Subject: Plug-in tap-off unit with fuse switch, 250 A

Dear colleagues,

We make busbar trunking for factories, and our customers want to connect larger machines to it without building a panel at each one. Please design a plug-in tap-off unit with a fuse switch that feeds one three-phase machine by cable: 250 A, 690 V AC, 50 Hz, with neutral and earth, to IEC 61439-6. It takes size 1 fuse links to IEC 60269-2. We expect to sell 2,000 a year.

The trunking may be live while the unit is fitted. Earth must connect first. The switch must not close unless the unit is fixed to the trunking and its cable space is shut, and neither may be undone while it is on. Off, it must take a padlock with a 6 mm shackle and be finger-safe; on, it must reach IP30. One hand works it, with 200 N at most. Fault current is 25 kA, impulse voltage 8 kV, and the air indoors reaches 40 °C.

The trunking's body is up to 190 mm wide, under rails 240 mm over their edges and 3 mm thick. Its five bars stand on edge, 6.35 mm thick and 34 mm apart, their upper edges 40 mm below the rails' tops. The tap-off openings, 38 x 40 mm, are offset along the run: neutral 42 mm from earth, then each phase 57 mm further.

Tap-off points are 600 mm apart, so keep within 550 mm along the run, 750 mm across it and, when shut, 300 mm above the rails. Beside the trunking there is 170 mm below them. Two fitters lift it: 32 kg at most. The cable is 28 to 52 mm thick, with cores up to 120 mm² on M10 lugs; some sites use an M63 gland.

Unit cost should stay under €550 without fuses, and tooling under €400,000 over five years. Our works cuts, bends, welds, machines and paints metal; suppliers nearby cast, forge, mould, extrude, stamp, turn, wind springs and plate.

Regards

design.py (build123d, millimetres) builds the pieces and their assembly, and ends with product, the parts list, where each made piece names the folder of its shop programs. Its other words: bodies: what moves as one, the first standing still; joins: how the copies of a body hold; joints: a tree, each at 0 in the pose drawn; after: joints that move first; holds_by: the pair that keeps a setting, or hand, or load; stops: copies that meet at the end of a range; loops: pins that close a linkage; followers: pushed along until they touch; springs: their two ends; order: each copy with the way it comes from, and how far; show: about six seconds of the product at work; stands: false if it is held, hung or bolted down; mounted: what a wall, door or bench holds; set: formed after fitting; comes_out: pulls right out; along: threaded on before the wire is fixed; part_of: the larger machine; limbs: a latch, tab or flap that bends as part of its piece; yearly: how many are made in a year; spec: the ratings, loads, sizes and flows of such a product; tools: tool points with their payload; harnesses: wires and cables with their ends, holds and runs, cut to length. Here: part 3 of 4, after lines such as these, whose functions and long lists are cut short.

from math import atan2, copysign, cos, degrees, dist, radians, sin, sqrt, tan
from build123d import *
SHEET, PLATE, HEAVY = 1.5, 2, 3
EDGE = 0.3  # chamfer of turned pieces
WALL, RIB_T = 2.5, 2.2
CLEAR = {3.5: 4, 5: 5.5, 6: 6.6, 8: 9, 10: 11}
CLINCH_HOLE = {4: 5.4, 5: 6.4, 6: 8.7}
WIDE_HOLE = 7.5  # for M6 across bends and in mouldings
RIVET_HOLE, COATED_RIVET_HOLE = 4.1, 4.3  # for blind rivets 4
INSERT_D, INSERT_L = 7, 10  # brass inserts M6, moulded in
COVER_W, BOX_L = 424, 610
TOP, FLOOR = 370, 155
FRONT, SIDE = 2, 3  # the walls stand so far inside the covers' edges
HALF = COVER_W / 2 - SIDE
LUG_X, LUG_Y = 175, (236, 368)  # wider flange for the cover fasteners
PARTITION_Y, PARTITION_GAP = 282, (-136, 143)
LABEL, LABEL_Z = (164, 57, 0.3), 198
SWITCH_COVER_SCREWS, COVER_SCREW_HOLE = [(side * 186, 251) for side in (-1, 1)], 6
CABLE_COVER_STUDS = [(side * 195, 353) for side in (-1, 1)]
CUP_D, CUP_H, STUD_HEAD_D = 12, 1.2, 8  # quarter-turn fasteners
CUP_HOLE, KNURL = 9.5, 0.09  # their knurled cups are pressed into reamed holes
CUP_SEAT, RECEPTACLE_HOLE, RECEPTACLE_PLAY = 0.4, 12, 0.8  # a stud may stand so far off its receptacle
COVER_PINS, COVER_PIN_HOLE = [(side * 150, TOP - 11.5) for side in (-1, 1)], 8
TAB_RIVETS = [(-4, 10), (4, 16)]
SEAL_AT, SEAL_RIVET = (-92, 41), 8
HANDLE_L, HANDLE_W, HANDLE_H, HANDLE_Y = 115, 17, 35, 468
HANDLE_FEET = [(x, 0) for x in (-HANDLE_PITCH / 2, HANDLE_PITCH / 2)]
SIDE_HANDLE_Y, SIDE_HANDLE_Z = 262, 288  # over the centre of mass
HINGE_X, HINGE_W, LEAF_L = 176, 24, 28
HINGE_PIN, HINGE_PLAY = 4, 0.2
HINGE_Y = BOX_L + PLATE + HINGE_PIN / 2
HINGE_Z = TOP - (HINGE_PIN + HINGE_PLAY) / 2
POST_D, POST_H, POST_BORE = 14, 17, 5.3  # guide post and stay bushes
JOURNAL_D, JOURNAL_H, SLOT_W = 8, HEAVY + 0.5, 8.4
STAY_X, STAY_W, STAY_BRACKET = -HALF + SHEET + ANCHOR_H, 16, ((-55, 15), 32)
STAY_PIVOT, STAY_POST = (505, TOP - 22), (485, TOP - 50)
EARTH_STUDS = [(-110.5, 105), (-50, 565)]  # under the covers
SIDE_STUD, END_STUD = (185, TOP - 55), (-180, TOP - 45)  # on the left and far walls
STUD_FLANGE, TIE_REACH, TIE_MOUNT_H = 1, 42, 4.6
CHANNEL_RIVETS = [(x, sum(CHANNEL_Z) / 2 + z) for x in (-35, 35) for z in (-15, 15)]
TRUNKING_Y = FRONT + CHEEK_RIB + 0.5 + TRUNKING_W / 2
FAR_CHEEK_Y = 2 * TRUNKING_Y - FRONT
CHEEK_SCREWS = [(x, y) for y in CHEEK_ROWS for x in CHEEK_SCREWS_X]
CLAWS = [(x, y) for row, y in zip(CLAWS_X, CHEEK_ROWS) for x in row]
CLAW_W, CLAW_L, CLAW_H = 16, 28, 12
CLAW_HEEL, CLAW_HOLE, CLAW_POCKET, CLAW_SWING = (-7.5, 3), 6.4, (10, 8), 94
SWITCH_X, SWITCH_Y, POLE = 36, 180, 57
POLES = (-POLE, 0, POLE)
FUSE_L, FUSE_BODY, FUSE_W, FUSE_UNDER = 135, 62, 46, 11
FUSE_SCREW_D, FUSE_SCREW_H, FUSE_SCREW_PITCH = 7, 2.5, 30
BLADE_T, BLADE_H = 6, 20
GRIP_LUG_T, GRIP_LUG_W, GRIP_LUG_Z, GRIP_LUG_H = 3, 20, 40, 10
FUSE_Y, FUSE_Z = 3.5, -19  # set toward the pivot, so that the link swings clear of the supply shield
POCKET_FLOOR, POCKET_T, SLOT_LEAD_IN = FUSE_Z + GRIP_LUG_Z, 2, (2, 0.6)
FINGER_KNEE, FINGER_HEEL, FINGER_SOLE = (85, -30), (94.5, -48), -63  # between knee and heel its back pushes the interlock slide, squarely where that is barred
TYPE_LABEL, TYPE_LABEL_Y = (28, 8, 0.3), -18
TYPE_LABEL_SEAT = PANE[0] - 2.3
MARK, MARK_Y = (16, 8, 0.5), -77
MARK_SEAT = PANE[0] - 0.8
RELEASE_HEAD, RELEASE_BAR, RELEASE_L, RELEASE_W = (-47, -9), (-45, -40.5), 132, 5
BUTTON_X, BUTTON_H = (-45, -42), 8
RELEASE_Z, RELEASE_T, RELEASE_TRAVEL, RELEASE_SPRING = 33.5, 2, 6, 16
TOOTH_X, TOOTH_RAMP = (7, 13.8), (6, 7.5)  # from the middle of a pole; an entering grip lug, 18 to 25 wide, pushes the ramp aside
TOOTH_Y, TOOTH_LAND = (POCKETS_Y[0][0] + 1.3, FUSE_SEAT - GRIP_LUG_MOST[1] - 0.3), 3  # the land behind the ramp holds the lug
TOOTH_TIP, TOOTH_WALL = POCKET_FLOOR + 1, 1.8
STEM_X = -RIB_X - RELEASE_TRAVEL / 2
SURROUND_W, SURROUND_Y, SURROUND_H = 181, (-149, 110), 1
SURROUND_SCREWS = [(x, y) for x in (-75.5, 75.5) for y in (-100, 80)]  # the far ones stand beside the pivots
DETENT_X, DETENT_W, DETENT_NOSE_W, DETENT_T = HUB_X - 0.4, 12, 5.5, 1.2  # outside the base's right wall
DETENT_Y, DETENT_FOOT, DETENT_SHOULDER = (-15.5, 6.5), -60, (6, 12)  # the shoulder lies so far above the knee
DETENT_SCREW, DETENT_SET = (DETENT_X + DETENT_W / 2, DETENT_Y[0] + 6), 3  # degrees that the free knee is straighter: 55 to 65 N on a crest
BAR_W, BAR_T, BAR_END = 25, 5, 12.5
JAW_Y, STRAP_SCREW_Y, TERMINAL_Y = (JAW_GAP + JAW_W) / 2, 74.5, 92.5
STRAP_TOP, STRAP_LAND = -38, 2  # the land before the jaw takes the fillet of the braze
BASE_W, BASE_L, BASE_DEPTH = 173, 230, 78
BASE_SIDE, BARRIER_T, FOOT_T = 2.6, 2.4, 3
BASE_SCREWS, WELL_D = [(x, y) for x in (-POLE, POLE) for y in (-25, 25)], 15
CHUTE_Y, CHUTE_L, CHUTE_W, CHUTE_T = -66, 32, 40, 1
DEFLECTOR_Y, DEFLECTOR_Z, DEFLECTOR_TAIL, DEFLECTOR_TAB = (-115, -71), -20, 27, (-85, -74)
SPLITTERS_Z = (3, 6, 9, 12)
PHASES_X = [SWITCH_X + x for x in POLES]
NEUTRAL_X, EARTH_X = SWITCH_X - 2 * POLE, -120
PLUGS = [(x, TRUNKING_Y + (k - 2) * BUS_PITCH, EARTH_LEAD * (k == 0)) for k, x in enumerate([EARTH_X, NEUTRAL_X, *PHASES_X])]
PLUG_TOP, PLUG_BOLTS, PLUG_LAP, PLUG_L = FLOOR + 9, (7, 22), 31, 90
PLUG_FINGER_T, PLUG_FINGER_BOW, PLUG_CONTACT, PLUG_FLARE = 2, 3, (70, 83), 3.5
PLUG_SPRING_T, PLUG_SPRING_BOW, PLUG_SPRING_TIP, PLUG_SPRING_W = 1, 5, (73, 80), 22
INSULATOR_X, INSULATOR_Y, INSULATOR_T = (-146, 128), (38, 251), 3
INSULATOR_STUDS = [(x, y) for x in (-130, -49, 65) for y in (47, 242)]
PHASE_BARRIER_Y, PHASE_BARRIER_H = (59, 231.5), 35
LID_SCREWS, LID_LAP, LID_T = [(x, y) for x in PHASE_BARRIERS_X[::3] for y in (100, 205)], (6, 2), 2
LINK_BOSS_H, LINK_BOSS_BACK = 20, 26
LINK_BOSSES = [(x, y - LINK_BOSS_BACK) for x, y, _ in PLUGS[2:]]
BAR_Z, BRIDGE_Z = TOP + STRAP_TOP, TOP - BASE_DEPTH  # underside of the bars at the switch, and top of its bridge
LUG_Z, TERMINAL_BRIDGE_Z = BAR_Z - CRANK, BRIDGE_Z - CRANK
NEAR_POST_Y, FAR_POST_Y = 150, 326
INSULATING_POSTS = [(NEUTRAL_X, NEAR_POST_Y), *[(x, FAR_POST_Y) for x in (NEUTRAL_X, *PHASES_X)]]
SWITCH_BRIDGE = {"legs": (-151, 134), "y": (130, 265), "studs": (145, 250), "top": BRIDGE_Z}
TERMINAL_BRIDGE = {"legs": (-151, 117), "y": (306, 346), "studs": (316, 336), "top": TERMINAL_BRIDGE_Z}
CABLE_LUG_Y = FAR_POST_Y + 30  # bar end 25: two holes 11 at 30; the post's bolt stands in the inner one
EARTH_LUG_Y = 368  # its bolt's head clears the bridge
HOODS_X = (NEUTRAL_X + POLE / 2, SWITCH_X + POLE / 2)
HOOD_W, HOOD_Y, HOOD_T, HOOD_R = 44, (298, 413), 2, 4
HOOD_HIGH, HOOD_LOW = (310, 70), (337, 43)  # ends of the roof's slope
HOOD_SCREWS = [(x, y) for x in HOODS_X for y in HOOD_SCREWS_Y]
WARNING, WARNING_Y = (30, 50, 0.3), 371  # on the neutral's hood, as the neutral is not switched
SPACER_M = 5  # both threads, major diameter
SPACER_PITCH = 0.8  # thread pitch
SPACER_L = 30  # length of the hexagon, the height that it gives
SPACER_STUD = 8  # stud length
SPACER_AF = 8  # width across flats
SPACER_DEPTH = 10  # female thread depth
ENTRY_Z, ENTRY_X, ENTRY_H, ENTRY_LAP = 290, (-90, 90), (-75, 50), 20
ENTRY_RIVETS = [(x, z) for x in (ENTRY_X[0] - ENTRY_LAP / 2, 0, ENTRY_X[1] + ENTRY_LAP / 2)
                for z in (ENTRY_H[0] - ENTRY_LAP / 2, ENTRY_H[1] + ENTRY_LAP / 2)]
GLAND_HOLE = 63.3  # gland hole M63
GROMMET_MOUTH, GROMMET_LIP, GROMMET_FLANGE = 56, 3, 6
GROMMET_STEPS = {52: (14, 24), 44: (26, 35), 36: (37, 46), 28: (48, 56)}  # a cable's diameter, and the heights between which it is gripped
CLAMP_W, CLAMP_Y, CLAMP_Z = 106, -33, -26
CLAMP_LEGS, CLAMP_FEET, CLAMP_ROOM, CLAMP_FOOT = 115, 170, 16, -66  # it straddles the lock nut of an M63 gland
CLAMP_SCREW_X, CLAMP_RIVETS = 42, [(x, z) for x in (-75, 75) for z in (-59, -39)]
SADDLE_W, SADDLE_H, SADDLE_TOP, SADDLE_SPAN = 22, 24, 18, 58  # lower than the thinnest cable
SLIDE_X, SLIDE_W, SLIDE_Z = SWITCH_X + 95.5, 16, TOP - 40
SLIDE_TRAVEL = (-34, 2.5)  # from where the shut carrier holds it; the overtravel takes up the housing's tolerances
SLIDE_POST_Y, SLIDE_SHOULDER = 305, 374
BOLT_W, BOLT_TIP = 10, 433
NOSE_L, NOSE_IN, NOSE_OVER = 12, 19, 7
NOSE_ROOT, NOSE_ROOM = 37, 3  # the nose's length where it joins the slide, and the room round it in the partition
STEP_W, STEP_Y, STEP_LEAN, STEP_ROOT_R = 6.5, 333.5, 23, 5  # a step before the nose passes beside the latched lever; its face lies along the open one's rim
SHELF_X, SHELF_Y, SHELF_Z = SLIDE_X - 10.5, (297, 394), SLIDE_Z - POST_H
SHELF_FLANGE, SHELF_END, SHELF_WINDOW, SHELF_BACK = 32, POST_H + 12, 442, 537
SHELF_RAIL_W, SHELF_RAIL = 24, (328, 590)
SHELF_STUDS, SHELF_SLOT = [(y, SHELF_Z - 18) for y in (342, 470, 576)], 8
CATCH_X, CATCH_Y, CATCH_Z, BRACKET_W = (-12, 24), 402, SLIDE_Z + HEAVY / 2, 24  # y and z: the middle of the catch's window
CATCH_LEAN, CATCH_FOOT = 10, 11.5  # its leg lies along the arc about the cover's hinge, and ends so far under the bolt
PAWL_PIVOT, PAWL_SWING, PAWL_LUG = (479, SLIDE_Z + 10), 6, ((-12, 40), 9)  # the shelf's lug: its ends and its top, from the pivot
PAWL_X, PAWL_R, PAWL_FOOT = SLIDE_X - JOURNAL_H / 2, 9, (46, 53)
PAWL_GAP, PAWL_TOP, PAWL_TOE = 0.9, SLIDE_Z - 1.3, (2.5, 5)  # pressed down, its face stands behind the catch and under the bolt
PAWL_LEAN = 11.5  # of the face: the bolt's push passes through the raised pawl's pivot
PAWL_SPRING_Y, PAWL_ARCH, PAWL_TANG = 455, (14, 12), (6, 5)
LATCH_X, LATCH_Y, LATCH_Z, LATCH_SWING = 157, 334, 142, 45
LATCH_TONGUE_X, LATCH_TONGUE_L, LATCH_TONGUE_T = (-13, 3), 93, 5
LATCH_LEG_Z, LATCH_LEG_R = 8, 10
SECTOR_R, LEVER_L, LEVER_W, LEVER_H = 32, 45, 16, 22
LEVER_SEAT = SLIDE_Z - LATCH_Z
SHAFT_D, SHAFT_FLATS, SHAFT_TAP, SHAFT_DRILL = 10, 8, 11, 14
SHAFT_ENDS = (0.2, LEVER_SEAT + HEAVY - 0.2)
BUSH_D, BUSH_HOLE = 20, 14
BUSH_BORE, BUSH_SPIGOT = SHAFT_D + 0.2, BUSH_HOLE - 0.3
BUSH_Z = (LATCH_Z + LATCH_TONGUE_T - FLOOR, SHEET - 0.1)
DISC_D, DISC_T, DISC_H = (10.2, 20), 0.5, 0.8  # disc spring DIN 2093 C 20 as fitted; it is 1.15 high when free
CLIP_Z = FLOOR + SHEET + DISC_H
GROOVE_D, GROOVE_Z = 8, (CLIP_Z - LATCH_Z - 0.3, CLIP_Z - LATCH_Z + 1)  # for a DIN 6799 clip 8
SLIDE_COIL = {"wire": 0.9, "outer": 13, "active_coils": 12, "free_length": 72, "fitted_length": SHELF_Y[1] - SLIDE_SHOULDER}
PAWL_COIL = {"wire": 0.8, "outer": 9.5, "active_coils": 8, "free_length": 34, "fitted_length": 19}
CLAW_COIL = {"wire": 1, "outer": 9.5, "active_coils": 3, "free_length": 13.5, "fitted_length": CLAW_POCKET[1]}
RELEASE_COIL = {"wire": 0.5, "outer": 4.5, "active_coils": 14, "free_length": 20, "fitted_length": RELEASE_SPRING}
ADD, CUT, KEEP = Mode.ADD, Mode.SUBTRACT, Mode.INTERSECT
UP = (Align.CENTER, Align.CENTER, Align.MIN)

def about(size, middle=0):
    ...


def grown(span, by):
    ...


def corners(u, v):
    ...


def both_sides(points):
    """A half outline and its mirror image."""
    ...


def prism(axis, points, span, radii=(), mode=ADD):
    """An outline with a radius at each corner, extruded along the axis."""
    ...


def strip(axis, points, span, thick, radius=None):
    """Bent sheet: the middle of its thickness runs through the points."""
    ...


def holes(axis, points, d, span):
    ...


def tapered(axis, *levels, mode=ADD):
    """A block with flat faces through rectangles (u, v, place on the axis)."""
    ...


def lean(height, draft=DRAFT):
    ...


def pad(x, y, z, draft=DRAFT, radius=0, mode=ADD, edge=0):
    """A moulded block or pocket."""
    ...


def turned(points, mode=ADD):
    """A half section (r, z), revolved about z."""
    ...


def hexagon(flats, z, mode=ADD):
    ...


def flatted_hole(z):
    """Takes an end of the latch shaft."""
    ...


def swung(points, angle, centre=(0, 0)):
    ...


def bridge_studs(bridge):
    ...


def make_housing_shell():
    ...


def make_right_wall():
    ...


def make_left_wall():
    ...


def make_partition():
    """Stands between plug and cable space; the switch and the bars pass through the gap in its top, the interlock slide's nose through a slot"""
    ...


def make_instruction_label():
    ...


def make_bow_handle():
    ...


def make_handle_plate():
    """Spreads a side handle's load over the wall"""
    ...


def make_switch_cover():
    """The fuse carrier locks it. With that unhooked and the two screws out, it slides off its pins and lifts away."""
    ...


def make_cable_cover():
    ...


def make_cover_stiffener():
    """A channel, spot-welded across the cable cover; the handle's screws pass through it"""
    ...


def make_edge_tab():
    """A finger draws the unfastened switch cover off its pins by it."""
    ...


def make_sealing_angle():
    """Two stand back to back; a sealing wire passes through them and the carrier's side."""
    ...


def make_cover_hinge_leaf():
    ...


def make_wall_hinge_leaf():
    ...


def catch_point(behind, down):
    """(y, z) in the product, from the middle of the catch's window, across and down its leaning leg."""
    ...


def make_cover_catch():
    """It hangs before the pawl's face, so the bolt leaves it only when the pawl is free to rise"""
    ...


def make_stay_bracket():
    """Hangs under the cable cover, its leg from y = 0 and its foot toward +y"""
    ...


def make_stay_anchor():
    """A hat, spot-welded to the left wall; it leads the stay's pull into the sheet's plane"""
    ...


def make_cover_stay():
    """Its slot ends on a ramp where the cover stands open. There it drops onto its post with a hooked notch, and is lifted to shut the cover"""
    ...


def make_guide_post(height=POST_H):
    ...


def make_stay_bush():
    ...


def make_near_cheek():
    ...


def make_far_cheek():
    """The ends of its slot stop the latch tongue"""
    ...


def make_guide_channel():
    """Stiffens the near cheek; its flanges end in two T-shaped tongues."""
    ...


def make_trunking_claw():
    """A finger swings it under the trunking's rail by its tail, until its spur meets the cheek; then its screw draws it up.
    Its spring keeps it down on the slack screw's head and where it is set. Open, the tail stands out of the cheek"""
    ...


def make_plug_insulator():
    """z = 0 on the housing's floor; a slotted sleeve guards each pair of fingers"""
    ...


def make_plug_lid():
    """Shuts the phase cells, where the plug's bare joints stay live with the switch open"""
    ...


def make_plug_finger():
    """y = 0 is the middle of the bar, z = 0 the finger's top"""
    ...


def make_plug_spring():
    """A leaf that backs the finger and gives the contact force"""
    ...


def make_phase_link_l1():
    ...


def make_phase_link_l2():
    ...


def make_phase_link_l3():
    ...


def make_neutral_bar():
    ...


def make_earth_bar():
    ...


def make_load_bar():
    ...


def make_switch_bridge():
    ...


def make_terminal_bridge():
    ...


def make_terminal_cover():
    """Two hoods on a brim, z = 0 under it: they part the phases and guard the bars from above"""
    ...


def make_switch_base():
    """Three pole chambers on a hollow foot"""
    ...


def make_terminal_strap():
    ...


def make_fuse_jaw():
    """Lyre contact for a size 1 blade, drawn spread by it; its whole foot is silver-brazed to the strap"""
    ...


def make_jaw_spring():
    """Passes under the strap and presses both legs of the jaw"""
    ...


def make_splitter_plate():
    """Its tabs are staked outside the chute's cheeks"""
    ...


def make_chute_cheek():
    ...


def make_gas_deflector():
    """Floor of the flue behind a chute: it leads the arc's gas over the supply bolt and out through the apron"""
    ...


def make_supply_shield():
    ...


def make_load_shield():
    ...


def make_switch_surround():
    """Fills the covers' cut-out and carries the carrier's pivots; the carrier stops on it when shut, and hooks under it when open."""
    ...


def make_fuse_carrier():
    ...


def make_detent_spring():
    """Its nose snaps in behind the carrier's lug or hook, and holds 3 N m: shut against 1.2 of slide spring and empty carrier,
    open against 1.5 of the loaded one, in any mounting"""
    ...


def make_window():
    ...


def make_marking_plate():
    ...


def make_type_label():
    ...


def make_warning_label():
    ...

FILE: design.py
def tooth_cores(mode):
    """They hollow the release's teeth from above, down along the ramps."""
    x, y, knee = grown(TOOTH_X, -TOOTH_WALL), (TOOTH_Y[0] + TOOTH_WALL, TOOTH_Y[1] - TOOTH_LAND), TOOTH_TIP + TOOTH_RAMP[1] + 1
    with GridLocations(POLE, 0, 3, 1):
        tapered("Z", (x, y, RELEASE_Z + RELEASE_T), (grown(x, -0.1), grown(y, -0.1), knee), ((x[1] - 1.2, x[1] - 0.2), grown(y, -0.2), knee - 3), mode=mode)


def make_fuse_release():
    """Three ramped teeth click in behind the grip lugs; pushed aside at its button, it frees the fuses."""
    teeth_x = [[x + u for u in TOOTH_X] for x in POLES]
    head, top = about(RELEASE_W, MARK_Y), RELEASE_Z + RELEASE_T
    with BuildPart() as release:
        with BuildSketch(Plane.XY.offset(RELEASE_Z)):
            Polygon(*corners(about(RELEASE_L), RELEASE_BAR), align=None)
            Polygon(*corners(about(RELEASE_W, STEM_X), (MARK_Y, RELEASE_BAR[1])), align=None)
            Polygon(*corners(RELEASE_HEAD, head), align=None)
            for x in teeth_x:
                Polygon(*corners(x, TOOTH_Y), align=None)
        extrude(amount=RELEASE_T)
        for x in teeth_x:
            pad(x, TOOTH_Y, (RELEASE_Z, TOOTH_TIP))
            prism("Y", [(x[0], TOOTH_TIP), (x[0] + TOOTH_RAMP[0], TOOTH_TIP), (x[0], TOOTH_TIP + TOOTH_RAMP[1])], (TOOTH_Y[0], TOOTH_Y[1] - TOOTH_LAND), mode=CUT)
        tooth_cores(CUT)
        for x in grown(RELEASE_HEAD, -RELEASE_T / 2):  # stop and spring seat
            prism("Z", corners(about(RELEASE_T, x), head), (RELEASE_Z - WALL, RELEASE_Z))
        pad(BUTTON_X, grown(head, -0.5), (top, top + BUTTON_H))
    return release.part


# Interlock and mounting latch

def make_interlock_shelf():
    """z = 0 on the shelf. The bolt passes through a tab lanced from it, and a lug carries the cover pawl.
    Its rail leads a barred carrier's push to the wall's stiff corners; serrated nuts on bare studs earth it"""
    wall, mid, end, flat = HALF - SHEET - HEAVY / 2, -HEAVY / 2, SHELF_Y[1] + HEAVY / 2, (-HEAVY, 0)
    lug, lug_x, pivot = [PAWL_PIVOT[0] + y for y in PAWL_LUG[0]], PAWL_X - HEAVY / 2, PAWL_PIVOT[1] - SHELF_Z
    with BuildPart() as shelf:
        strip("Y", [(SHELF_X, mid), (wall, mid), (wall, -SHELF_FLANGE)], SHELF_RAIL, HEAVY)
        prism("Z", corners((SHELF_X, LUG_X), (SHELF_Y[0], SHELF_RAIL[0])), flat, [3, 3])
        prism("Z", corners((SHELF_X, HALF - SHEET - SHELF_RAIL_W), (SHELF_BACK, SHELF_RAIL[1])), flat, [0, 12], CUT)
        prism("Z", corners((SHELF_X, LATCH_X + HEAVY), (SHELF_Y[1] - 2 * HEAVY, SHELF_WINDOW)), flat, [0, 1, 3], CUT)
        strip("X", [(SLIDE_SHOULDER, mid), (end, mid), (end, SHELF_END)], (SHELF_X, LATCH_X), HEAVY)
        prism("Y", corners(about(BOLT_W + 0.6, SLIDE_X), about(HEAVY + 1, POST_H + HEAVY / 2)), about(HEAVY, end), [0.4] * 4, CUT)
        prism("Z", corners((SHELF_X, PAWL_X + 2 * HEAVY), grown(lug, HEAVY)), flat, [0, 1, 1], CUT)
        strip("Y", [(LATCH_X, mid), (lug_x, mid), (lug_x, pivot + PAWL_LUG[1])], lug, HEAVY)
        holes("X", [(PAWL_PIVOT[0], pivot)], CLINCH_HOLE[5], about(HEAVY, lug_x))
        for place, d in (((SLIDE_X, SLIDE_POST_Y), CLEAR[5]), ((LATCH_X, LATCH_Y), SHAFT_D + 0.3), ((SLIDE_X, PAWL_SPRING_Y), 6)):
            holes("Z", [place], d, flat)
        for y, z in SHELF_STUDS:
            holes("X", [(y, z - SHELF_Z)], SHELF_SLOT, about(HEAVY, wall))
            prism("X", corners(about(SHELF_SLOT, y), (-SHELF_FLANGE, z - SHELF_Z)), about(HEAVY, wall), mode=CUT)
    return shelf.part


def make_cover_pawl():
    """Its face rises close behind the catch, and backs it while the cover is ajar;
    then its foot stands on the shelf, and the face alone bars the bolt. Either way the carrier stops short of the supply jaws"""
    (y, z), (span, depth), (width, length) = PAWL_PIVOT, PAWL_ARCH, PAWL_TANG
    spring, seat, shelf, top = PAWL_SPRING_Y - y, SHELF_Z + PAWL_COIL["fitted_length"] - z, SHELF_Z - z, PAWL_TOP - z
    touch, toe, _ = Vector(catch_point(-PLATE / 2, CATCH_FOOT)) - Vector(PAWL_PIVOT)
    face, tip, sole = touch + (PLATE + PAWL_GAP) / cos(radians(CATCH_LEAN)), touch - PAWL_TOE[0], toe - PAWL_TOE[1]
    nose = [(BOLT_TIP + SLIDE_TRAVEL[1] + 1 - y, top), (face - lean(top - toe, PAWL_LEAN), top), (face, toe), (tip, toe), (tip, sole), (spring - span / 2 - 1, sole)]
    arch = [(spring + u, seat) for u in about(span)]
    tail = swung([(PAWL_R, -PAWL_R), (PAWL_FOOT[0], shelf), (PAWL_FOOT[1], shelf), (PAWL_FOOT[1], shelf + PAWL_R), (PAWL_R, PAWL_R)], PAWL_SWING)
    outline = [*nose, *arch, (-PAWL_R, -PAWL_R - 1), *tail, (spring - (span + depth) / 2, seat + depth)]
    with BuildPart() as pawl:
        prism("X", outline, about(HEAVY), [2, 1.5, 0.5, 0.5, 1.5, 3, 1.5, 1.5, 3, 3, 1, 1, 6, 6, 6])
        prism("X", corners(about(width, spring), (seat - length, seat)), about(HEAVY), [2, 2])
        holes("X", [(0, 0)], SLOT_W - 0.1, about(HEAVY))
    return pawl.part


def make_interlock_slide():
    """The shut carrier pushes its bolt into the cover catch and its nose beside the latch lever's sector.
    The raised pawl bars its bolt, and the open latch its step, while the carrier is still far open"""
    slope = (FINGER_HEEL[0] - FINGER_KNEE[0]) / (FINGER_KNEE[1] - FINGER_HEEL[1])
    start, tip = SWITCH_Y + FINGER_KNEE[0] + slope * (TOP + FINGER_KNEE[1] - SLIDE_Z), LATCH_Y - SECTOR_R + NOSE_IN
    side, end = SLIDE_X + SLIDE_W / 2, LATCH_X + NOSE_OVER
    root = (side, STEP_Y + lean(STEP_W, STEP_LEAN))
    with BuildPart() as slide:
        with BuildSketch() as outline:
            Polygon(*corners(about(SLIDE_W, SLIDE_X), (start, SLIDE_SHOULDER)), align=None)
            Polygon(*corners(about(BOLT_W, SLIDE_X), (SLIDE_SHOULDER, BOLT_TIP)), align=None)
            Polygon((side, tip - NOSE_ROOT), (end, tip - NOSE_L), (end, tip), (side + STEP_W, tip), (side + STEP_W, STEP_Y), root, align=None)
            fillet([v for v in outline.vertices().sort_by_distance((*root, 0))[1:] if abs(v.Y - SLIDE_SHOULDER) > 1 and v.Y > PARTITION_Y], 1.5)
            fillet(outline.vertices().sort_by_distance((*root, 0))[0], STEP_ROOT_R)
            with Locations((SLIDE_X, SLIDE_POST_Y - sum(SLIDE_TRAVEL) / 2)):
                SlotOverall(SLIDE_TRAVEL[1] - SLIDE_TRAVEL[0] + JOURNAL_D, SLOT_W, rotation=90, mode=CUT)
        extrude(amount=HEAVY)
    return slide.part


def make_latch_lever():
    """While the latch is open, the rim of its sector bars the slide, and stops the carrier before a blade meets a supply jaw"""
    mid, hub = HEAVY / 2, SECTOR_R - NOSE_IN - SLIDE_TRAVEL[1] - 0.5
    with BuildPart() as lever:
        Cylinder(SECTOR_R, HEAVY, align=UP)
        prism("Z", corners((-SECTOR_R, -hub), about(2 * SECTOR_R)), (0, HEAVY), mode=CUT)
        prism("Z", corners((-SECTOR_R, NOSE_OVER + 1), (-SECTOR_R, -hub)), (0, HEAVY), [0, 0, 1], CUT)
        fillet([e for e in lever.edges().filter_by(Axis.Z) if e.center().X < 0 or e.center().Y < -2 * hub], 1.5)
        strip("X", [(0, mid), (LEVER_L, mid), (LEVER_L, LEVER_H)], about(LEVER_W), HEAVY)
        flatted_hole((0, HEAVY))
    return lever.part


def make_latch_shaft():
    with BuildPart() as shaft:
        turned(corners((0, SHAFT_D / 2), SHAFT_ENDS))
        turned(corners((GROOVE_D / 2, SHAFT_D), GROOVE_Z), CUT)
        for z in ((0, LATCH_TONGUE_T), (LEVER_SEAT, LEVER_SEAT + HEAVY)):
            for side in (-1, 1):
                prism("Y", corners((side * SHAFT_FLATS / 2, side * SHAFT_D), z), about(SHAFT_D), mode=CUT)
        for z in SHAFT_ENDS:
            holes("Z", [(0, 0)], 5, about(2 * SHAFT_TAP, z))
            holes("Z", [(0, 0)], 4.2, about(2 * SHAFT_DRILL, z))
    return shaft.part


def make_latch_bush():
    bore, spigot, (bottom, top) = BUSH_BORE / 2, BUSH_SPIGOT / 2, BUSH_Z
    with BuildPart() as bush:
        turned([(bore, bottom), (BUSH_D / 2, bottom), (BUSH_D / 2, 0), (spigot, 0), (spigot, top - EDGE), (spigot - EDGE, top), (bore, top)])
    return bush.part


def make_latch_tongue():
    """Lies behind the trunking's rail, so that the box cannot be pulled off. Its leg is nearly as deep as the cheeks:
    a latched box stops short of the live bars however it is tilted, and once the box is past that point the latch turns home only on a seated one"""
    mid = LATCH_TONGUE_T / 2
    with BuildPart() as tongue:
        Cylinder(-LATCH_TONGUE_X[0], LATCH_TONGUE_T, align=UP)
        strip("X", [(0, mid), (mid - LATCH_TONGUE_L, mid), (mid - LATCH_TONGUE_L, LATCH_LEG_Z - LATCH_Z)], LATCH_TONGUE_X, LATCH_TONGUE_T, LATCH_LEG_R)
        flatted_hole((0, LATCH_TONGUE_T))
    return tongue.part


def coil(sizes):
    with BuildPart() as spring:
        turned(corners((sizes["outer"] / 2 - sizes["wire"], sizes["outer"] / 2), (0, sizes["fitted_length"])))
    return spring.part


def make_slide_spring():
    return coil(SLIDE_COIL)


def make_pawl_spring():
    return coil(PAWL_COIL)


def make_claw_spring():
    return coil(CLAW_COIL)


def make_release_spring():
    return coil(RELEASE_COIL)


# Cable entry: the origin is on the cable's axis, on the outside of the far wall

def make_cable_plate():
    """Riveted to the housing, so that no tool undoes it with the switch on"""
    with BuildPart() as plate:
        prism("Y", corners(grown(ENTRY_X, ENTRY_LAP), grown(ENTRY_H, ENTRY_LAP)), (0, PLATE), [5] * 4)
        holes("Y", [(0, 0)], GLAND_HOLE, (0, PLATE))
        holes("Y", ENTRY_RIVETS, RIVET_HOLE, (0, PLATE))
        holes("Y", CLAMP_RIVETS, RIVET_HOLE, (0, PLATE))
    return plate.part


def grommet_bore():
    """Radius and height, from the shut tip down to the mouth."""
    *steps, (r, tip) = [(d / 2, z) for d, (low, high) in GROMMET_STEPS.items() for z in (low - 1, high - 1.5)]
    return [(0, tip), (r, tip), *reversed(steps), (GROMMET_MOUTH / 2, PLATE), (GROMMET_MOUTH / 2, -GROMMET_LIP)]


def make_cable_grommet():
    """A stepped sleeve along z, shut until it is cut for the cable"""
    neck, rim = GLAND_HOLE / 2, GLAND_HOLE / 2 + GROMMET_FLANGE
    groove = [(neck + 1, -GROMMET_LIP), (neck + GROMMET_LIP, 0), (neck, 0), (neck, PLATE)]
    flange = [(rim, PLATE), (rim, PLATE + WALL), (GROMMET_MOUTH / 2 + 2, PLATE + WALL)]
    steps = [(d / 2 + WALL, z) for d, span in GROMMET_STEPS.items() for z in span]
    with BuildPart() as grommet:
        turned([*groove, *flange, *steps, (0, steps[-1][1]), *grommet_bore()])
    return grommet.part


def make_clamp_bracket():
    """A hat on edge, with the cable's seat folded from its top"""
    foot, web, seat = -HEAVY / 2, -CLAMP_ROOM - HEAVY / 2, CLAMP_Z - HEAVY / 2
    with BuildPart() as bracket:
        strip("Z", both_sides([(CLAMP_FEET / 2, foot), (CLAMP_LEGS / 2, foot), (CLAMP_LEGS / 2, web)]), (CLAMP_FOOT, CLAMP_Z - 2 * HEAVY), HEAVY)
        strip("X", [(web, CLAMP_FOOT), (web, seat), (CLAMP_Y - SADDLE_W / 2, seat)], about(CLAMP_W), HEAVY)
        holes("Y", CLAMP_RIVETS, RIVET_HOLE, (-HEAVY, 0))
        holes("Z", [(x, CLAMP_Y) for x in about(2 * CLAMP_SCREW_X)], CLINCH_HOLE[6], about(HEAVY, seat))
    return bracket.part


def make_cable_saddle():
    """Its screws draw it down onto a cable of 28 to 55"""
    mid = HEAVY / 2
    with BuildPart() as saddle:
        strip("Y", both_sides([(CLAMP_W / 2, mid), (SADDLE_SPAN / 2, mid), (SADDLE_TOP / 2, SADDLE_H + mid)]), about(SADDLE_W), HEAVY)
        holes("Z", [(x, 0) for x in about(2 * CLAMP_SCREW_X)], WIDE_HOLE, (0, HEAVY))
    return saddle.part


# Bought parts

def make_fuse():
    """NH1 fuse link; z = 0 on the blades' lower edge."""
    body, middle, end = (-FUSE_UNDER, FUSE_W - FUSE_UNDER), FUSE_W / 2 - FUSE_UNDER, FUSE_L / 2
    lug, neck, notch = GRIP_LUG_W / 2, BLADE_T / 2, GRIP_LUG_Z - POCKET_T - 0.3
    with BuildPart() as fuse:
        prism("Y", corners(about(FUSE_W), body), about(FUSE_BODY), [4] * 4)
        prism("Y", both_sides([(BLADE_T / 2 - 1.5, 0), (BLADE_T / 2, 3), (BLADE_T / 2, BLADE_H)]), (-end, end))
        for side in (-1, 1):
            plate = (side * FUSE_BODY / 2, side * (FUSE_BODY / 2 + GRIP_LUG_T))
            prism("Y", corners(about(FUSE_W - 6), about(FUSE_W - 6, middle)), plate, [3] * 4)
            prism("Y", both_sides([(lug, middle), (lug, notch), (neck, notch), (neck, GRIP_LUG_Z), (lug, GRIP_LUG_Z), (lug, GRIP_LUG_Z + GRIP_LUG_H)]), plate)
        with Locations((0, 0, middle)), GridLocations(0, FUSE_BODY + 2 * GRIP_LUG_T + FUSE_SCREW_H, 1, 2), Locations(Plane.XZ), GridLocations(FUSE_SCREW_PITCH, FUSE_SCREW_PITCH, 2, 2):
            Cylinder(FUSE_SCREW_D / 2, FUSE_SCREW_H)
        turned(corners((0, 3), (middle, body[1] + 0.8)))  # indicator
    return fuse.part


def shank(d, length):
    return [(0, -length), (d / 2 - 0.6, -length), (d / 2, 0.6 - length), (d / 2, 0)]


def pan_head(d, head, height):
    turned([(0, 0), (head / 2, 0), (head / 2, 0.45 * height), (0.43 * head, 0.8 * height), (0.3 * head, height), (0, height)])
    with BuildSketch(Plane.XY.offset(height)) as recess:
        for angle in (0, 90):
            Rectangle(0.9 * d, 0.2 * d, rotation=angle)
    extrude(recess.sketch, -0.6 * height, mode=CUT)


def make_pan_screw(d, length):
    with BuildPart() as screw:  # ISO 7045
        turned([*shank(d, length), (0, 0)])
        pan_head(d, *{4: (8, 3.1), 5: (9.5, 3.7), 6: (12, 4.6)}[d])
    return screw.part


def make_tapping_screw():
    with BuildPart() as screw:  # 3.5 x 13
        turned([(0, -13), (0.35, -13), (1.75, -10.2), (1.75, 0), (0, 0)])
        pan_head(3.5, 6.6, 2.9)
    return screw.part


def make_cap_screw(length):
    with BuildPart() as screw:  # ISO 4762 M6
        turned([*shank(6, length), (5, 0), (5, 5.4), (4.5, 6), (0, 6)])
        hexagon(5, (2.7, 6), CUT)
    return screw.part


def chamfered_hexagon(flats, height):
    hexagon(flats, (0, height))
    turned([(0, 0), (flats / 2, 0), (0.6 * flats, 0.08 * flats), (0.6 * flats, height - 0.08 * flats), (flats / 2, height), (0, height)], KEEP)


def make_hexagon_bolt(d, length):
    with BuildPart() as bolt:  # ISO 4017
        chamfered_hexagon(*{6: (10, 4), 8: (13, 5.3), 10: (16, 6.4)}[d])
        turned([*shank(d, length), (0, 0)])
    return bolt.part


def make_hexagon_nut():
    with BuildPart() as nut:  # ISO 4032 M10
        chamfered_hexagon(16, 8.4)
        Hole(5)
    return nut.part


def make_flange_nut(d):
    flats, flange = {5: (8, 11.8), 6: (10, 14.2)}[d]
    with BuildPart() as nut:  # DIN 6923
        hexagon(flats, (0, d))
        turned([(0, 0), (flange / 2, 0), (flange / 2, 1), (flats / 2 - 0.2, 2), (0, 2)])
        Hole(d / 2)
    return nut.part


def make_spacer_standoff():
    up, down = (Align.CENTER, Align.CENTER, Align.MIN), (Align.CENTER, Align.CENTER, Align.MAX)
    with BuildPart() as standoff:
        Cylinder(0.59 * SPACER_AF, SPACER_L, align=up)
        chamfer(standoff.edges().filter_by(GeomType.CIRCLE), 0.08 * SPACER_AF)  # turned ends, which cut the hexagon's corners
        with BuildSketch():
            RegularPolygon(SPACER_AF / 2, 6, major_radius=False, rotation=30)
        extrude(amount=SPACER_L, mode=Mode.INTERSECT)
        with Locations((0, 0, SPACER_L)):
            Cylinder(SPACER_M / 2, SPACER_DEPTH, align=down, mode=Mode.SUBTRACT)  # female thread, at its major diameter
        Cylinder(SPACER_M / 2 - 0.65 * SPACER_PITCH, 1.5 * SPACER_PITCH, align=down)  # undercut
        with Locations((0, 0, -1.5 * SPACER_PITCH)):
            Cylinder(SPACER_M / 2, SPACER_STUD - 1.5 * SPACER_PITCH, align=down)  # stud
        chamfer(standoff.edges().group_by(Axis.Z)[0], 0.6 * SPACER_PITCH)
    return standoff.part


def make_washer(bore, outer, thick):
    with BuildPart() as washer:
        turned(corners((bore / 2, outer / 2), (0, thick)))
    return washer.part


def make_disc_spring():
    """Its friction holds the latch as it is set, in any mounting"""
    bore, rim = DISC_D[0] / 2, DISC_D[1] / 2
    with BuildPart() as disc:
        turned([(rim, 0), (rim, DISC_T), (bore, DISC_H), (bore, DISC_H - DISC_T)])
    return disc.part


def make_insert():
    with BuildPart() as insert:  # brass, M6
        turned(corners((3, INSERT_D / 2), (-INSERT_L, 0)))
    return insert.part


def make_clinch_nut(d):
    body, height = {4: (7.9, 2), 5: (8.7, 2), 6: (11, 4)}[d]
    with BuildPart() as nut:
        turned([(d / 2, -0.9), (CLINCH_HOLE[d] / 2, -0.9), (CLINCH_HOLE[d] / 2, 0), (body / 2, 0), (body / 2, height), (d / 2, height)])
    return nut.part


def make_clinch_stud():
    with BuildPart() as stud:  # M6 x 12
        Cylinder(3, 12, align=UP)
        chamfer(stud.edges().sort_by(Axis.Z)[-1], 0.6)
    return stud.part


def make_weld_stud():
    with BuildPart() as stud:  # ISO 13918 PT M6 x 12
        turned([(0, 0), (3.75, 0), (3.75, STUD_FLANGE), (2.7, STUD_FLANGE), (2.7, 2), (3, 2), (3, 11.4), (2.4, 12), (0, 12)])
    return stud.part


def make_blind_rivet(grip):
    with BuildPart() as rivet:  # 4, as set, with the stub of its mandrel
        turned([(0, -1.5), (1.2, -1.5), (1.2, 1.5), (2.8, 1.3), (4.2, 0.6), (4.2, 0), (2, 0), (2, -grip), (2.7, -grip), (2.9, -grip - 1.6), (2.1, -grip - 4), (1.2, -grip - 5.6), (0, -grip - 5.6)])
    return rivet.part


def make_fastener_cup():
    collar, recess = (CUP_HOLE + KNURL) / 2, STUD_HEAD_D / 2 + 0.2
    with BuildPart() as cup:  # z = 0 on the cover; it keeps the stud captive
        turned([(2.55, 0.1 - SHEET), (collar, 0.1 - SHEET), (collar, 0), (CUP_D / 2, 0), (CUP_D / 2 - 0.4, CUP_H), (recess, CUP_H), (recess, CUP_SEAT), (2.55, CUP_SEAT)])
    return cup.part

def make_fastener_stud():
    pin, head, top = -2 * SHEET - 2, STUD_HEAD_D / 2, CUP_H + 1.2
    with BuildPart() as stud:
        turned([(0, pin - 2.5), (1.8, pin - 2.5), (2.5, pin - 1.5), (2.5, CUP_SEAT), (head, CUP_SEAT), (head, top - 0.8), (head - 1.2, top), (0, top)])
        prism("Z", corners(about(1.2), about(CUP_D)), (CUP_H, top), mode=CUT)
        with Locations((0, 0, pin)):
            Cylinder(1, 9, rotation=(90, 0, 0))  # cross pin
    return stud.part


def make_fastener_receptacle():
    cam, collar, bore = -2 * SHEET - 1, RECEPTACLE_HOLE / 2 - 0.1, 2.5 + RECEPTACLE_PLAY
    with BuildPart() as receptacle:
        turned([(bore, cam - 3), (7.5, cam - 3), (7.5, -2 * SHEET), (collar, -2 * SHEET), (collar, -SHEET - 0.1), (bore, -SHEET - 0.1)])
        prism("Z", corners(about(9 + 2 * RECEPTACLE_PLAY), about(2 + 2 * RECEPTACLE_PLAY)), (cam, 0), [1] * 4, CUT)
        with BuildSketch(Plane.XY.offset(cam)):
            with Locations((-2.5, 2.5), (2.5, -2.5)):
                Rectangle(7 + 2 * RECEPTACLE_PLAY, 7 + 2 * RECEPTACLE_PLAY)
            Circle(4.7 + RECEPTACLE_PLAY, mode=KEEP)
        extrude(amount=-3, mode=CUT)
    return receptacle.part


def make_locating_pin():
    with BuildPart() as pin:  # ISO 13918 UT 6 x 12
        turned([(0, 0), (3.75, 0), (3.75, 1), (3, 1), (3, 11.4), (2.4, 12), (0, 12)])
    return pin.part


def make_tie_mount():
    with BuildPart() as mount:  # 19 x 19; the wire lies along x on its bridge
        prism("Z", corners(about(19), about(19)), (0, 1.4), [1.5] * 4)
        prism("Y", both_sides([(5, 1.4), (4, TIE_MOUNT_H)]), about(7))
        prism("Y", corners(about(4.4), (1.4, 3.2)), about(7), mode=CUT)
    return mount.part


def make_hinge_pin():
    with BuildPart() as pin:  # ISO 2338
        Cylinder(HINGE_PIN / 2, HINGE_W, align=UP)
        chamfer(pin.edges().filter_by(GeomType.CIRCLE), 0.4)
    return pin.part


def make_shaft_clip():
    with BuildPart() as clip:  # DIN 6799 8
        turned(corners((4, 8), (0, 1)))
        prism("Z", corners((-8, 0), about(6.8)), (0, 1), mode=CUT)
    return clip.part


def make_busbar_insulator():
    with BuildPart() as post:  # 40 high, M8
        Cylinder(16, 40, align=UP)
        with BuildSketch(Plane.XY.offset(12)):
            RegularPolygon(20, 8)
        extrude(amount=16)
        for z in ((0, 14), (26, 40)):
            holes("Z", [(0, 0)], 8, z)
    return post.part


# Places

def facing(way, x, y, z):
    """Puts a piece's z along the way."""
    return Location((x, y, z), {"+Z": (0, 0, 0), "-Z": (180, 0, 0), "+Y": (-90, 0, 0), "-Y": (90, 0, 0), "+X": (0, 90, 0), "-X": (0, -90, 0)}[way])


def copies(piece, places, lift=0):
    return [place * Pos(0, 0, lift) * piece for place in places]


HOUSING, COVER, SWITCH, ENTRY, HALF_TURN = Pos(0, 0, FLOOR), Pos(0, 0, TOP), Pos(SWITCH_X, SWITCH_Y, TOP), Pos(0, BOX_L, ENTRY_Z), Rot(0, 0, 180)
CONICAL = {6: (6.4, 14, 1.5), 8: (8.4, 18, 2), 10: (10.5, 23, 2.5)}  # DIN 6796, pressed flat
STAY_ANGLE = degrees(atan2(STAY_POST[1] - STAY_PIVOT[1], STAY_POST[0] - STAY_PIVOT[0]))
RELEASE_SEAT = (SWITCH_X + RELEASE_HEAD[1], SWITCH_Y + MARK_Y, TOP + RELEASE_Z - 0.2)
PAWL_SEAT = (SLIDE_X, PAWL_SPRING_Y, SHELF_Z)
RING_ROOM = STUD_FLANGE + 1  # a ring terminal lies under each earth nut
EARTH_POINTS = [  # z along the stud, x the way that its lead leaves
    *[Plane((x, y, TOP - SHEET), (-1, 0, 0), (0, 0, -1)) for x, y in EARTH_STUDS],
    Plane((SHEET - HALF, *SIDE_STUD), (0, -1, 0), (1, 0, 0)), Plane((END_STUD[0], BOX_L - SHEET, END_STUD[1]), (1, 0, 0), (0, -1, 0))]

if __name__ == "__main__":
    floor_screws = [facing("-Z", x, y, FLOOR - PLATE) for x, y in CHEEK_SCREWS]
    claws = [Pos(x, y, FLOOR - PLATE) * Rot(0, 0, 180 * (y > TRUNKING_Y)) for x, y in CLAWS]
    floor_studs = [Pos(x, y, FLOOR) for x, y in INSULATOR_STUDS + bridge_studs(SWITCH_BRIDGE) + bridge_studs(TERMINAL_BRIDGE)]
    fasteners = [Pos(x, y, TOP) for x, y in CABLE_COVER_STUDS]
    cover_screws = [Pos(x, y, TOP) for x, y in SWITCH_COVER_SCREWS]
    handles = [Pos(0, HANDLE_Y, TOP), *[facing(way, x, SIDE_HANDLE_Y, SIDE_HANDLE_Z) * Rot(0, 0, 90) for way, x in (("-X", -HALF), ("+X", HALF))]]
    handle_feet = [handle * facing("-Z", *foot, 0) for handle in handles for foot in HANDLE_FEET]
    handle_screws = [foot * Pos(0, 0, SHEET + backing) for foot, backing in zip(handle_feet, [SHEET] * 2 + [PLATE] * 4)]
    hinges = [Pos(x, HINGE_Y, HINGE_Z) for x in (-HINGE_X, HINGE_X)]
    angles = [Pos(*SEAL_AT, TOP) * Rot(0, 0, turn) for turn in (180, 0)]
    earth_studs = [point.location for point in EARTH_POINTS]
    fingers = [Pos(x, y, PLUG_TOP - lead) * Rot(0, 0, turn) for x, y, lead in PLUGS for turn in (0, 180)]
    plug_stack = BAR_T / 2 + PLUG_FINGER_T + PLUG_SPRING_T
    plug_bolts = [facing("-Y", x, y, PLUG_TOP - lead - z) for x, y, lead in PLUGS for z in PLUG_BOLTS]
    bridge_tops = {NEAR_POST_Y: BRIDGE_Z, FAR_POST_Y: TERMINAL_BRIDGE_Z}
    link_screws = [Pos(x, y, FLOOR + SHEET + LINK_BOSS_H + BAR_T) for x, y in LINK_BOSSES]
    earth_screws = [Pos(EARTH_X, y, z + BAR_T) for y, z in bridge_tops.items()]
    insulators = [Pos(x, y, bridge_tops[y]) for x, y in INSULATING_POSTS]
    post_bolts = [post * end for end in (facing("-Z", 0, 0, -HEAVY), Pos(0, 0, BAR_Z - BRIDGE_Z + BAR_T)) for post in insulators]
    lugs = [Pos(EARTH_X, EARTH_LUG_Y, TERMINAL_BRIDGE_Z + BAR_T), *[Pos(x, CABLE_LUG_Y, LUG_Z + BAR_T) for x in (NEUTRAL_X, *PHASES_X)]]
    spacers = [Pos(x, y, TERMINAL_BRIDGE_Z) for x, y in HOOD_SCREWS]
    contacts = [SWITCH * Pos(x, 0, 0) * Rot(0, 0, turn) for turn in (180, 0) for x in POLES]
    terminals = [contact * Pos(0, TERMINAL_Y, STRAP_TOP + BAR_T) for contact in contacts]
    base_screws = [SWITCH * Pos(x, y, -BASE_DEPTH) for x, y in BASE_SCREWS]
    stay_pins = [facing("+X", STAY_X, *at) for at in (STAY_PIVOT, STAY_POST)]
    lid = Pos(0, 0, FLOOR + SHEET + PHASE_BARRIER_H)
    shelf_studs = [facing("-X", HALF - SHEET, y, z) for y, z in SHELF_STUDS]
    pawl_pin = facing("+X", PAWL_X, *PAWL_PIVOT)
    guide = Pos(SLIDE_X, SLIDE_POST_Y, SHELF_Z)
    latch = Pos(LATCH_X, LATCH_Y, 0)
    shaft_ends = [latch * facing("-Z", 0, 0, LATCH_Z), latch * Pos(0, 0, SLIDE_Z + HEAVY)]
    saddle_screws = [ENTRY * Pos(x, CLAMP_Y, CLAMP_Z) for x in about(2 * CLAMP_SCREW_X)]
    over = Rot(180, 0, 0)

    assembly = Compound(children=[
        HOUSING * make_housing_shell(),  # Housing shell-1
        HOUSING * make_left_wall(),  # Left wall-1
        HOUSING * make_right_wall(),  # Right wall-1
        HOUSING * make_partition(),  # Partition-1
        facing("-Y", 0, FRONT, LABEL_Z) * make_instruction_label(),  # Instruction label-1
        *copies(make_clinch_nut(6), [Pos(x, y, FLOOR + SHEET) for x, y in CHEEK_SCREWS + CLAWS]),  # Floor clinch nut
        *copies(make_fastener_receptacle(), fasteners),  # Fastener receptacle
        *copies(make_clinch_nut(4), [screw * over for screw in cover_screws], 2 * SHEET),  # Cover clinch nut
        *copies(make_clinch_stud(), floor_studs),  # Floor stud
        *copies(make_bow_handle(), handles),  # Bow handle
        *copies(make_insert(), handle_feet),  # Handle insert
        *copies(make_handle_plate(), handles[1:], -SHEET - PLATE),  # Handle plate
        *copies(make_pan_screw(6, 12), handle_screws),  # Handle screw

        COVER * make_switch_cover(),  # Switch cover-1
        COVER * make_edge_tab(),  # Edge tab-1
        *copies(make_blind_rivet(SHEET + PLATE), [Pos(x, y, TOP + PLATE) for x, y in TAB_RIVETS]),  # Tab rivet
        *copies(make_sealing_angle(), angles),  # Sealing angle
        *copies(make_blind_rivet(2 * SHEET), [angle * Pos(SEAL_RIVET, 0, SHEET) for angle in angles]),  # Angle rivet
        *copies(make_locating_pin(), [facing("+Y", x, SHEET, z) for x, z in COVER_PINS]),  # Locating pin
        *copies(make_washer(4.3, CUP_D, 1), cover_screws),  # Cover washer
        *copies(make_pan_screw(4, 10), cover_screws, 1),  # Cover screw
        *copies(make_weld_stud(), earth_studs),  # Earth stud
        *copies(make_flange_nut(6), earth_studs, RING_ROOM),  # Earth nut
        *copies(make_tie_mount(), [stud * Pos(TIE_REACH, 0, 0) for stud in earth_studs]),  # Tie mount
        *copies(make_fastener_cup(), fasteners),  # Fastener cup
        *copies(make_fastener_stud(), fasteners),  # Fastener stud
        COVER * make_cable_cover(),  # Cable cover-1
        handles[0] * make_cover_stiffener(),  # Cover stiffener-1
        *copies(make_cover_hinge_leaf(), hinges),  # Cover hinge leaf
        *copies(make_wall_hinge_leaf(), [hinge * Rot(90, 0, 0) for hinge in hinges]),  # Wall hinge leaf
        *copies(make_hinge_pin(), [hinge * Rot(0, 90, 0) for hinge in hinges], -HINGE_W / 2),  # Hinge pin
        Pos(SLIDE_X, CATCH_Y, TOP) * make_cover_catch(),  # Cover catch-1
        Pos(STAY_X - PLATE, STAY_PIVOT[0], TOP) * Rot(0, 0, -90) * make_stay_bracket(),  # Stay bracket-1
        facing("+X", SHEET - HALF, *STAY_POST) * make_stay_anchor(),  # Stay anchor-1
        *copies(make_clinch_nut(5), [pin * over for pin in stay_pins], PLATE),  # Stay clinch nut
        Plane.YZ.location * Pos(*STAY_PIVOT, STAY_X + (JOURNAL_H - HEAVY) / 2) * Rot(0, 0, STAY_ANGLE) * make_cover_stay(),  # Cover stay-1
        *copies(make_stay_bush(), [pin * over for pin in stay_pins], -JOURNAL_H - SHEET),  # Stay bush
        *copies(make_pan_screw(5, 10), stay_pins, JOURNAL_H + SHEET),  # Stay screw

        Pos(0, FRONT, 0) * make_near_cheek(),  # Near cheek-1
        Pos(0, FAR_CHEEK_Y, 0) * HALF_TURN * make_far_cheek(),  # Far cheek-1
        *copies(make_pan_screw(6, 10), floor_screws),  # Cheek screw
        Pos(0, FRONT, 0) * make_guide_channel(),  # Guide channel-1
        *copies(make_blind_rivet(2 * PLATE), [facing("-Y", x, FRONT - PLATE, z) for x, z in CHANNEL_RIVETS]),  # Channel rivet
        *copies(make_trunking_claw(), claws),  # Trunking claw
        *copies(make_washer(*CONICAL[6]), [claw * over for claw in claws], CLAW_H),  # Claw washer
        *copies(make_hexagon_bolt(6, 25), [claw * over for claw in claws], CLAW_H + CONICAL[6][2]),  # Claw screw
        *copies(make_claw_spring(), claws, -CLAW_POCKET[1]),  # Claw spring

        Pos(0, 0, FLOOR + SHEET) * make_plug_insulator(),  # Plug insulator-1
        *copies(make_flange_nut(6), floor_studs[:len(INSULATOR_STUDS)], SHEET + INSULATOR_T),  # Insulator nut
        *copies(make_insert(), link_screws, -BAR_T),  # Link insert
        *copies(make_plug_finger(), fingers),  # Plug finger
        *copies(make_plug_spring(), fingers),  # Plug spring
        *copies(make_cap_screw(20), plug_bolts, plug_stack + CONICAL[6][2]),  # Plug screw
        *copies(make_washer(*CONICAL[6]), plug_bolts, plug_stack),  # Plug washer
        *copies(make_flange_nut(6), [bolt * over for bolt in plug_bolts], plug_stack),  # Plug nut
        Pos(EARTH_X, 0, 0) * make_earth_bar(),  # Earth bar-1
        Pos(NEUTRAL_X, 0, 0) * make_neutral_bar(),  # Neutral bar-1
        Pos(PHASES_X[0], 0, 0) * make_phase_link_l1(),  # Phase link L1-1
        Pos(PHASES_X[1], 0, 0) * make_phase_link_l2(),  # Phase link L2-1
        Pos(PHASES_X[2], 0, 0) * make_phase_link_l3(),  # Phase link L3-1
        *copies(make_washer(*CONICAL[6]), link_screws + earth_screws),  # Bar washer
        *copies(make_cap_screw(16), link_screws + earth_screws, CONICAL[6][2]),  # Bar screw
        lid * make_plug_lid(),  # Plug lid-1
        *copies(make_tapping_screw(), [lid * Pos(x, y, LID_T) for x, y in LID_SCREWS]),  # Lid screw
        Pos(0, 0, BRIDGE_Z) * make_switch_bridge(),  # Switch bridge-1
        Pos(0, 0, TERMINAL_BRIDGE_Z) * make_terminal_bridge(),  # Terminal bridge-1
        *copies(make_flange_nut(6), floor_studs[len(INSULATOR_STUDS):], SHEET + HEAVY),  # Bridge nut
        *copies(make_clinch_nut(6), [*[screw * over for screw in base_screws], *[screw * facing("-Z", 0, 0, -BAR_T) for screw in earth_screws]], HEAVY),  # Bridge clinch nut
        *copies(make_busbar_insulator(), insulators),  # Busbar insulator
        *copies(make_washer(*CONICAL[8]), post_bolts),  # Insulator washer
        *copies(make_hexagon_bolt(8, 16), post_bolts, CONICAL[8][2]),  # Insulator bolt
        *copies(make_load_bar(), [Pos(x, 0, 0) for x in PHASES_X]),  # Load bar
        *copies(make_hexagon_bolt(10, 25), [lug * over for lug in lugs], BAR_T),  # Lug bolt
        *copies(make_washer(*CONICAL[10]), lugs),  # Lug washer
        *copies(make_hexagon_nut(), lugs, CONICAL[10][2]),  # Lug nut
        *copies(make_clinch_nut(5), [spacer * over for spacer in spacers], HEAVY),  # Spacer clinch nut
        *copies(make_spacer_standoff(), spacers),  # Cover spacer
        *copies(make_terminal_cover(), [Pos(x, 0, TERMINAL_BRIDGE_Z) for x in HOODS_X], SPACER_L),  # Terminal cover
        Pos(NEUTRAL_X, WARNING_Y, TERMINAL_BRIDGE_Z + SPACER_L + HOOD_LOW[1]) * make_warning_label(),  # Warning label-1
        *copies(make_pan_screw(5, 10), spacers, SPACER_L + HOOD_T),  # Spacer screw

        SWITCH * make_switch_base(),  # Switch base-1
        *copies(make_pan_screw(6, 10), base_screws, FOOT_T),  # Base screw
        *copies(make_terminal_strap(), contacts),  # Terminal strap
        *copies(make_fuse_jaw(), contacts),  # Fuse jaw
        *copies(make_jaw_spring(), contacts),  # Jaw spring
        *copies(make_tapping_screw(), [contact * Pos(0, STRAP_SCREW_Y, STRAP_TOP) for contact in contacts]),  # Strap screw
        *copies(make_hexagon_nut(), [terminal * over for terminal in terminals], 2 * BAR_T),  # Terminal nut
        *copies(make_washer(*CONICAL[10]), terminals),  # Terminal washer
        *copies(make_hexagon_bolt(10, 25), terminals, CONICAL[10][2]),  # Terminal bolt
        *copies(make_splitter_plate(), [SWITCH * Pos(x, CHUTE_Y, z) for x in POLES for z in SPLITTERS_Z]),  # Splitter plate
        *copies(make_chute_cheek(), [SWITCH * Pos(x, CHUTE_Y, 0) for pole in POLES for x in about(CHUTE_W + CHUTE_T, pole)]),  # Chute cheek
        *copies(make_gas_deflector(), [SWITCH * Pos(x, 0, DEFLECTOR_Z) for x in POLES]),  # Gas deflector
        SWITCH * HALF_TURN * make_supply_shield(),  # Supply shield-1
        SWITCH * make_load_shield(),  # Load shield-1
        SWITCH * make_switch_surround(),  # Switch surround-1
        *copies(make_tapping_screw(), [SWITCH * Pos(x, y, SURROUND_H) for x, y in SURROUND_SCREWS]),  # Surround screw
        SWITCH * make_detent_spring(),  # Detent spring-1
        SWITCH * facing("-Z", *DETENT_SCREW, DETENT_FOOT - DETENT_T) * make_tapping_screw(),  # Detent screw-1
        SWITCH * make_fuse_carrier(),  # Fuse carrier-1
        SWITCH * make_window(),  # Window-1
        SWITCH * Pos(0, MARK_Y, MARK_SEAT) * make_marking_plate(),  # Marking plate-1
        SWITCH * Pos(0, TYPE_LABEL_Y, TYPE_LABEL_SEAT) * make_type_label(),  # Type label-1
        SWITCH * make_fuse_release(),  # Fuse release-1
        facing("+X", *RELEASE_SEAT) * make_release_spring(),  # Release spring-1
        *copies(make_fuse(), [SWITCH * Pos(x, FUSE_Y, FUSE_Z) for x in POLES]),  # Fuse

        Pos(0, 0, SHELF_Z) * make_interlock_shelf(),  # Interlock shelf-1
        *copies(make_weld_stud(), shelf_studs),  # Shelf stud
        *copies(make_flange_nut(6), shelf_studs, HEAVY),  # Shelf nut
        Pos(SLIDE_X, *PAWL_PIVOT) * make_cover_pawl(),  # Cover pawl-1
        pawl_pin * over * Pos(0, 0, HEAVY) * make_clinch_nut(5),  # Pawl clinch nut-1
        pawl_pin * Pos(0, 0, JOURNAL_H + SHEET) * over * make_stay_bush(),  # Pawl bush-1
        pawl_pin * Pos(0, 0, JOURNAL_H + SHEET) * make_pan_screw(5, 12),  # Pawl screw-1
        Pos(PAWL_SEAT) * Pos(0, 0, -HEAVY) * make_clinch_stud(),  # Pawl stud-1
        Pos(PAWL_SEAT) * make_pawl_spring(),  # Pawl spring-1
        guide * make_guide_post(),  # Guide post-1
        guide * facing("-Z", 0, 0, -HEAVY) * make_pan_screw(5, 30),  # Post screw-1
        guide * Pos(0, 0, POST_H + JOURNAL_H) * make_flange_nut(5),  # Post nut-1
        Pos(0, 0, SLIDE_Z) * make_interlock_slide(),  # Interlock slide-1
        facing("+Y", SLIDE_X, SLIDE_SHOULDER, SLIDE_Z + HEAVY / 2) * make_slide_spring(),  # Slide spring-1
        latch * Pos(0, 0, LATCH_Z) * make_latch_shaft(),  # Latch shaft-1
        latch * Pos(0, 0, LATCH_Z) * make_latch_tongue(),  # Latch tongue-1
        latch * Pos(0, 0, SLIDE_Z) * make_latch_lever(),  # Latch lever-1
        latch * HOUSING * make_latch_bush(),  # Latch bush-1
        latch * Pos(0, 0, FLOOR + SHEET) * make_disc_spring(),  # Disc spring-1
        latch * Pos(0, 0, CLIP_Z) * make_shaft_clip(),  # Shaft clip-1
        *copies(make_washer(5.3, 15, 1), shaft_ends),  # Latch washer
        *copies(make_pan_screw(5, 10), shaft_ends, 1),  # Latch screw

        ENTRY * make_cable_plate(),  # Cable plate-1
        *copies(make_blind_rivet(SHEET + PLATE), [ENTRY * facing("+Y", x, PLATE, z) for x, z in ENTRY_RIVETS]),  # Entry rivet
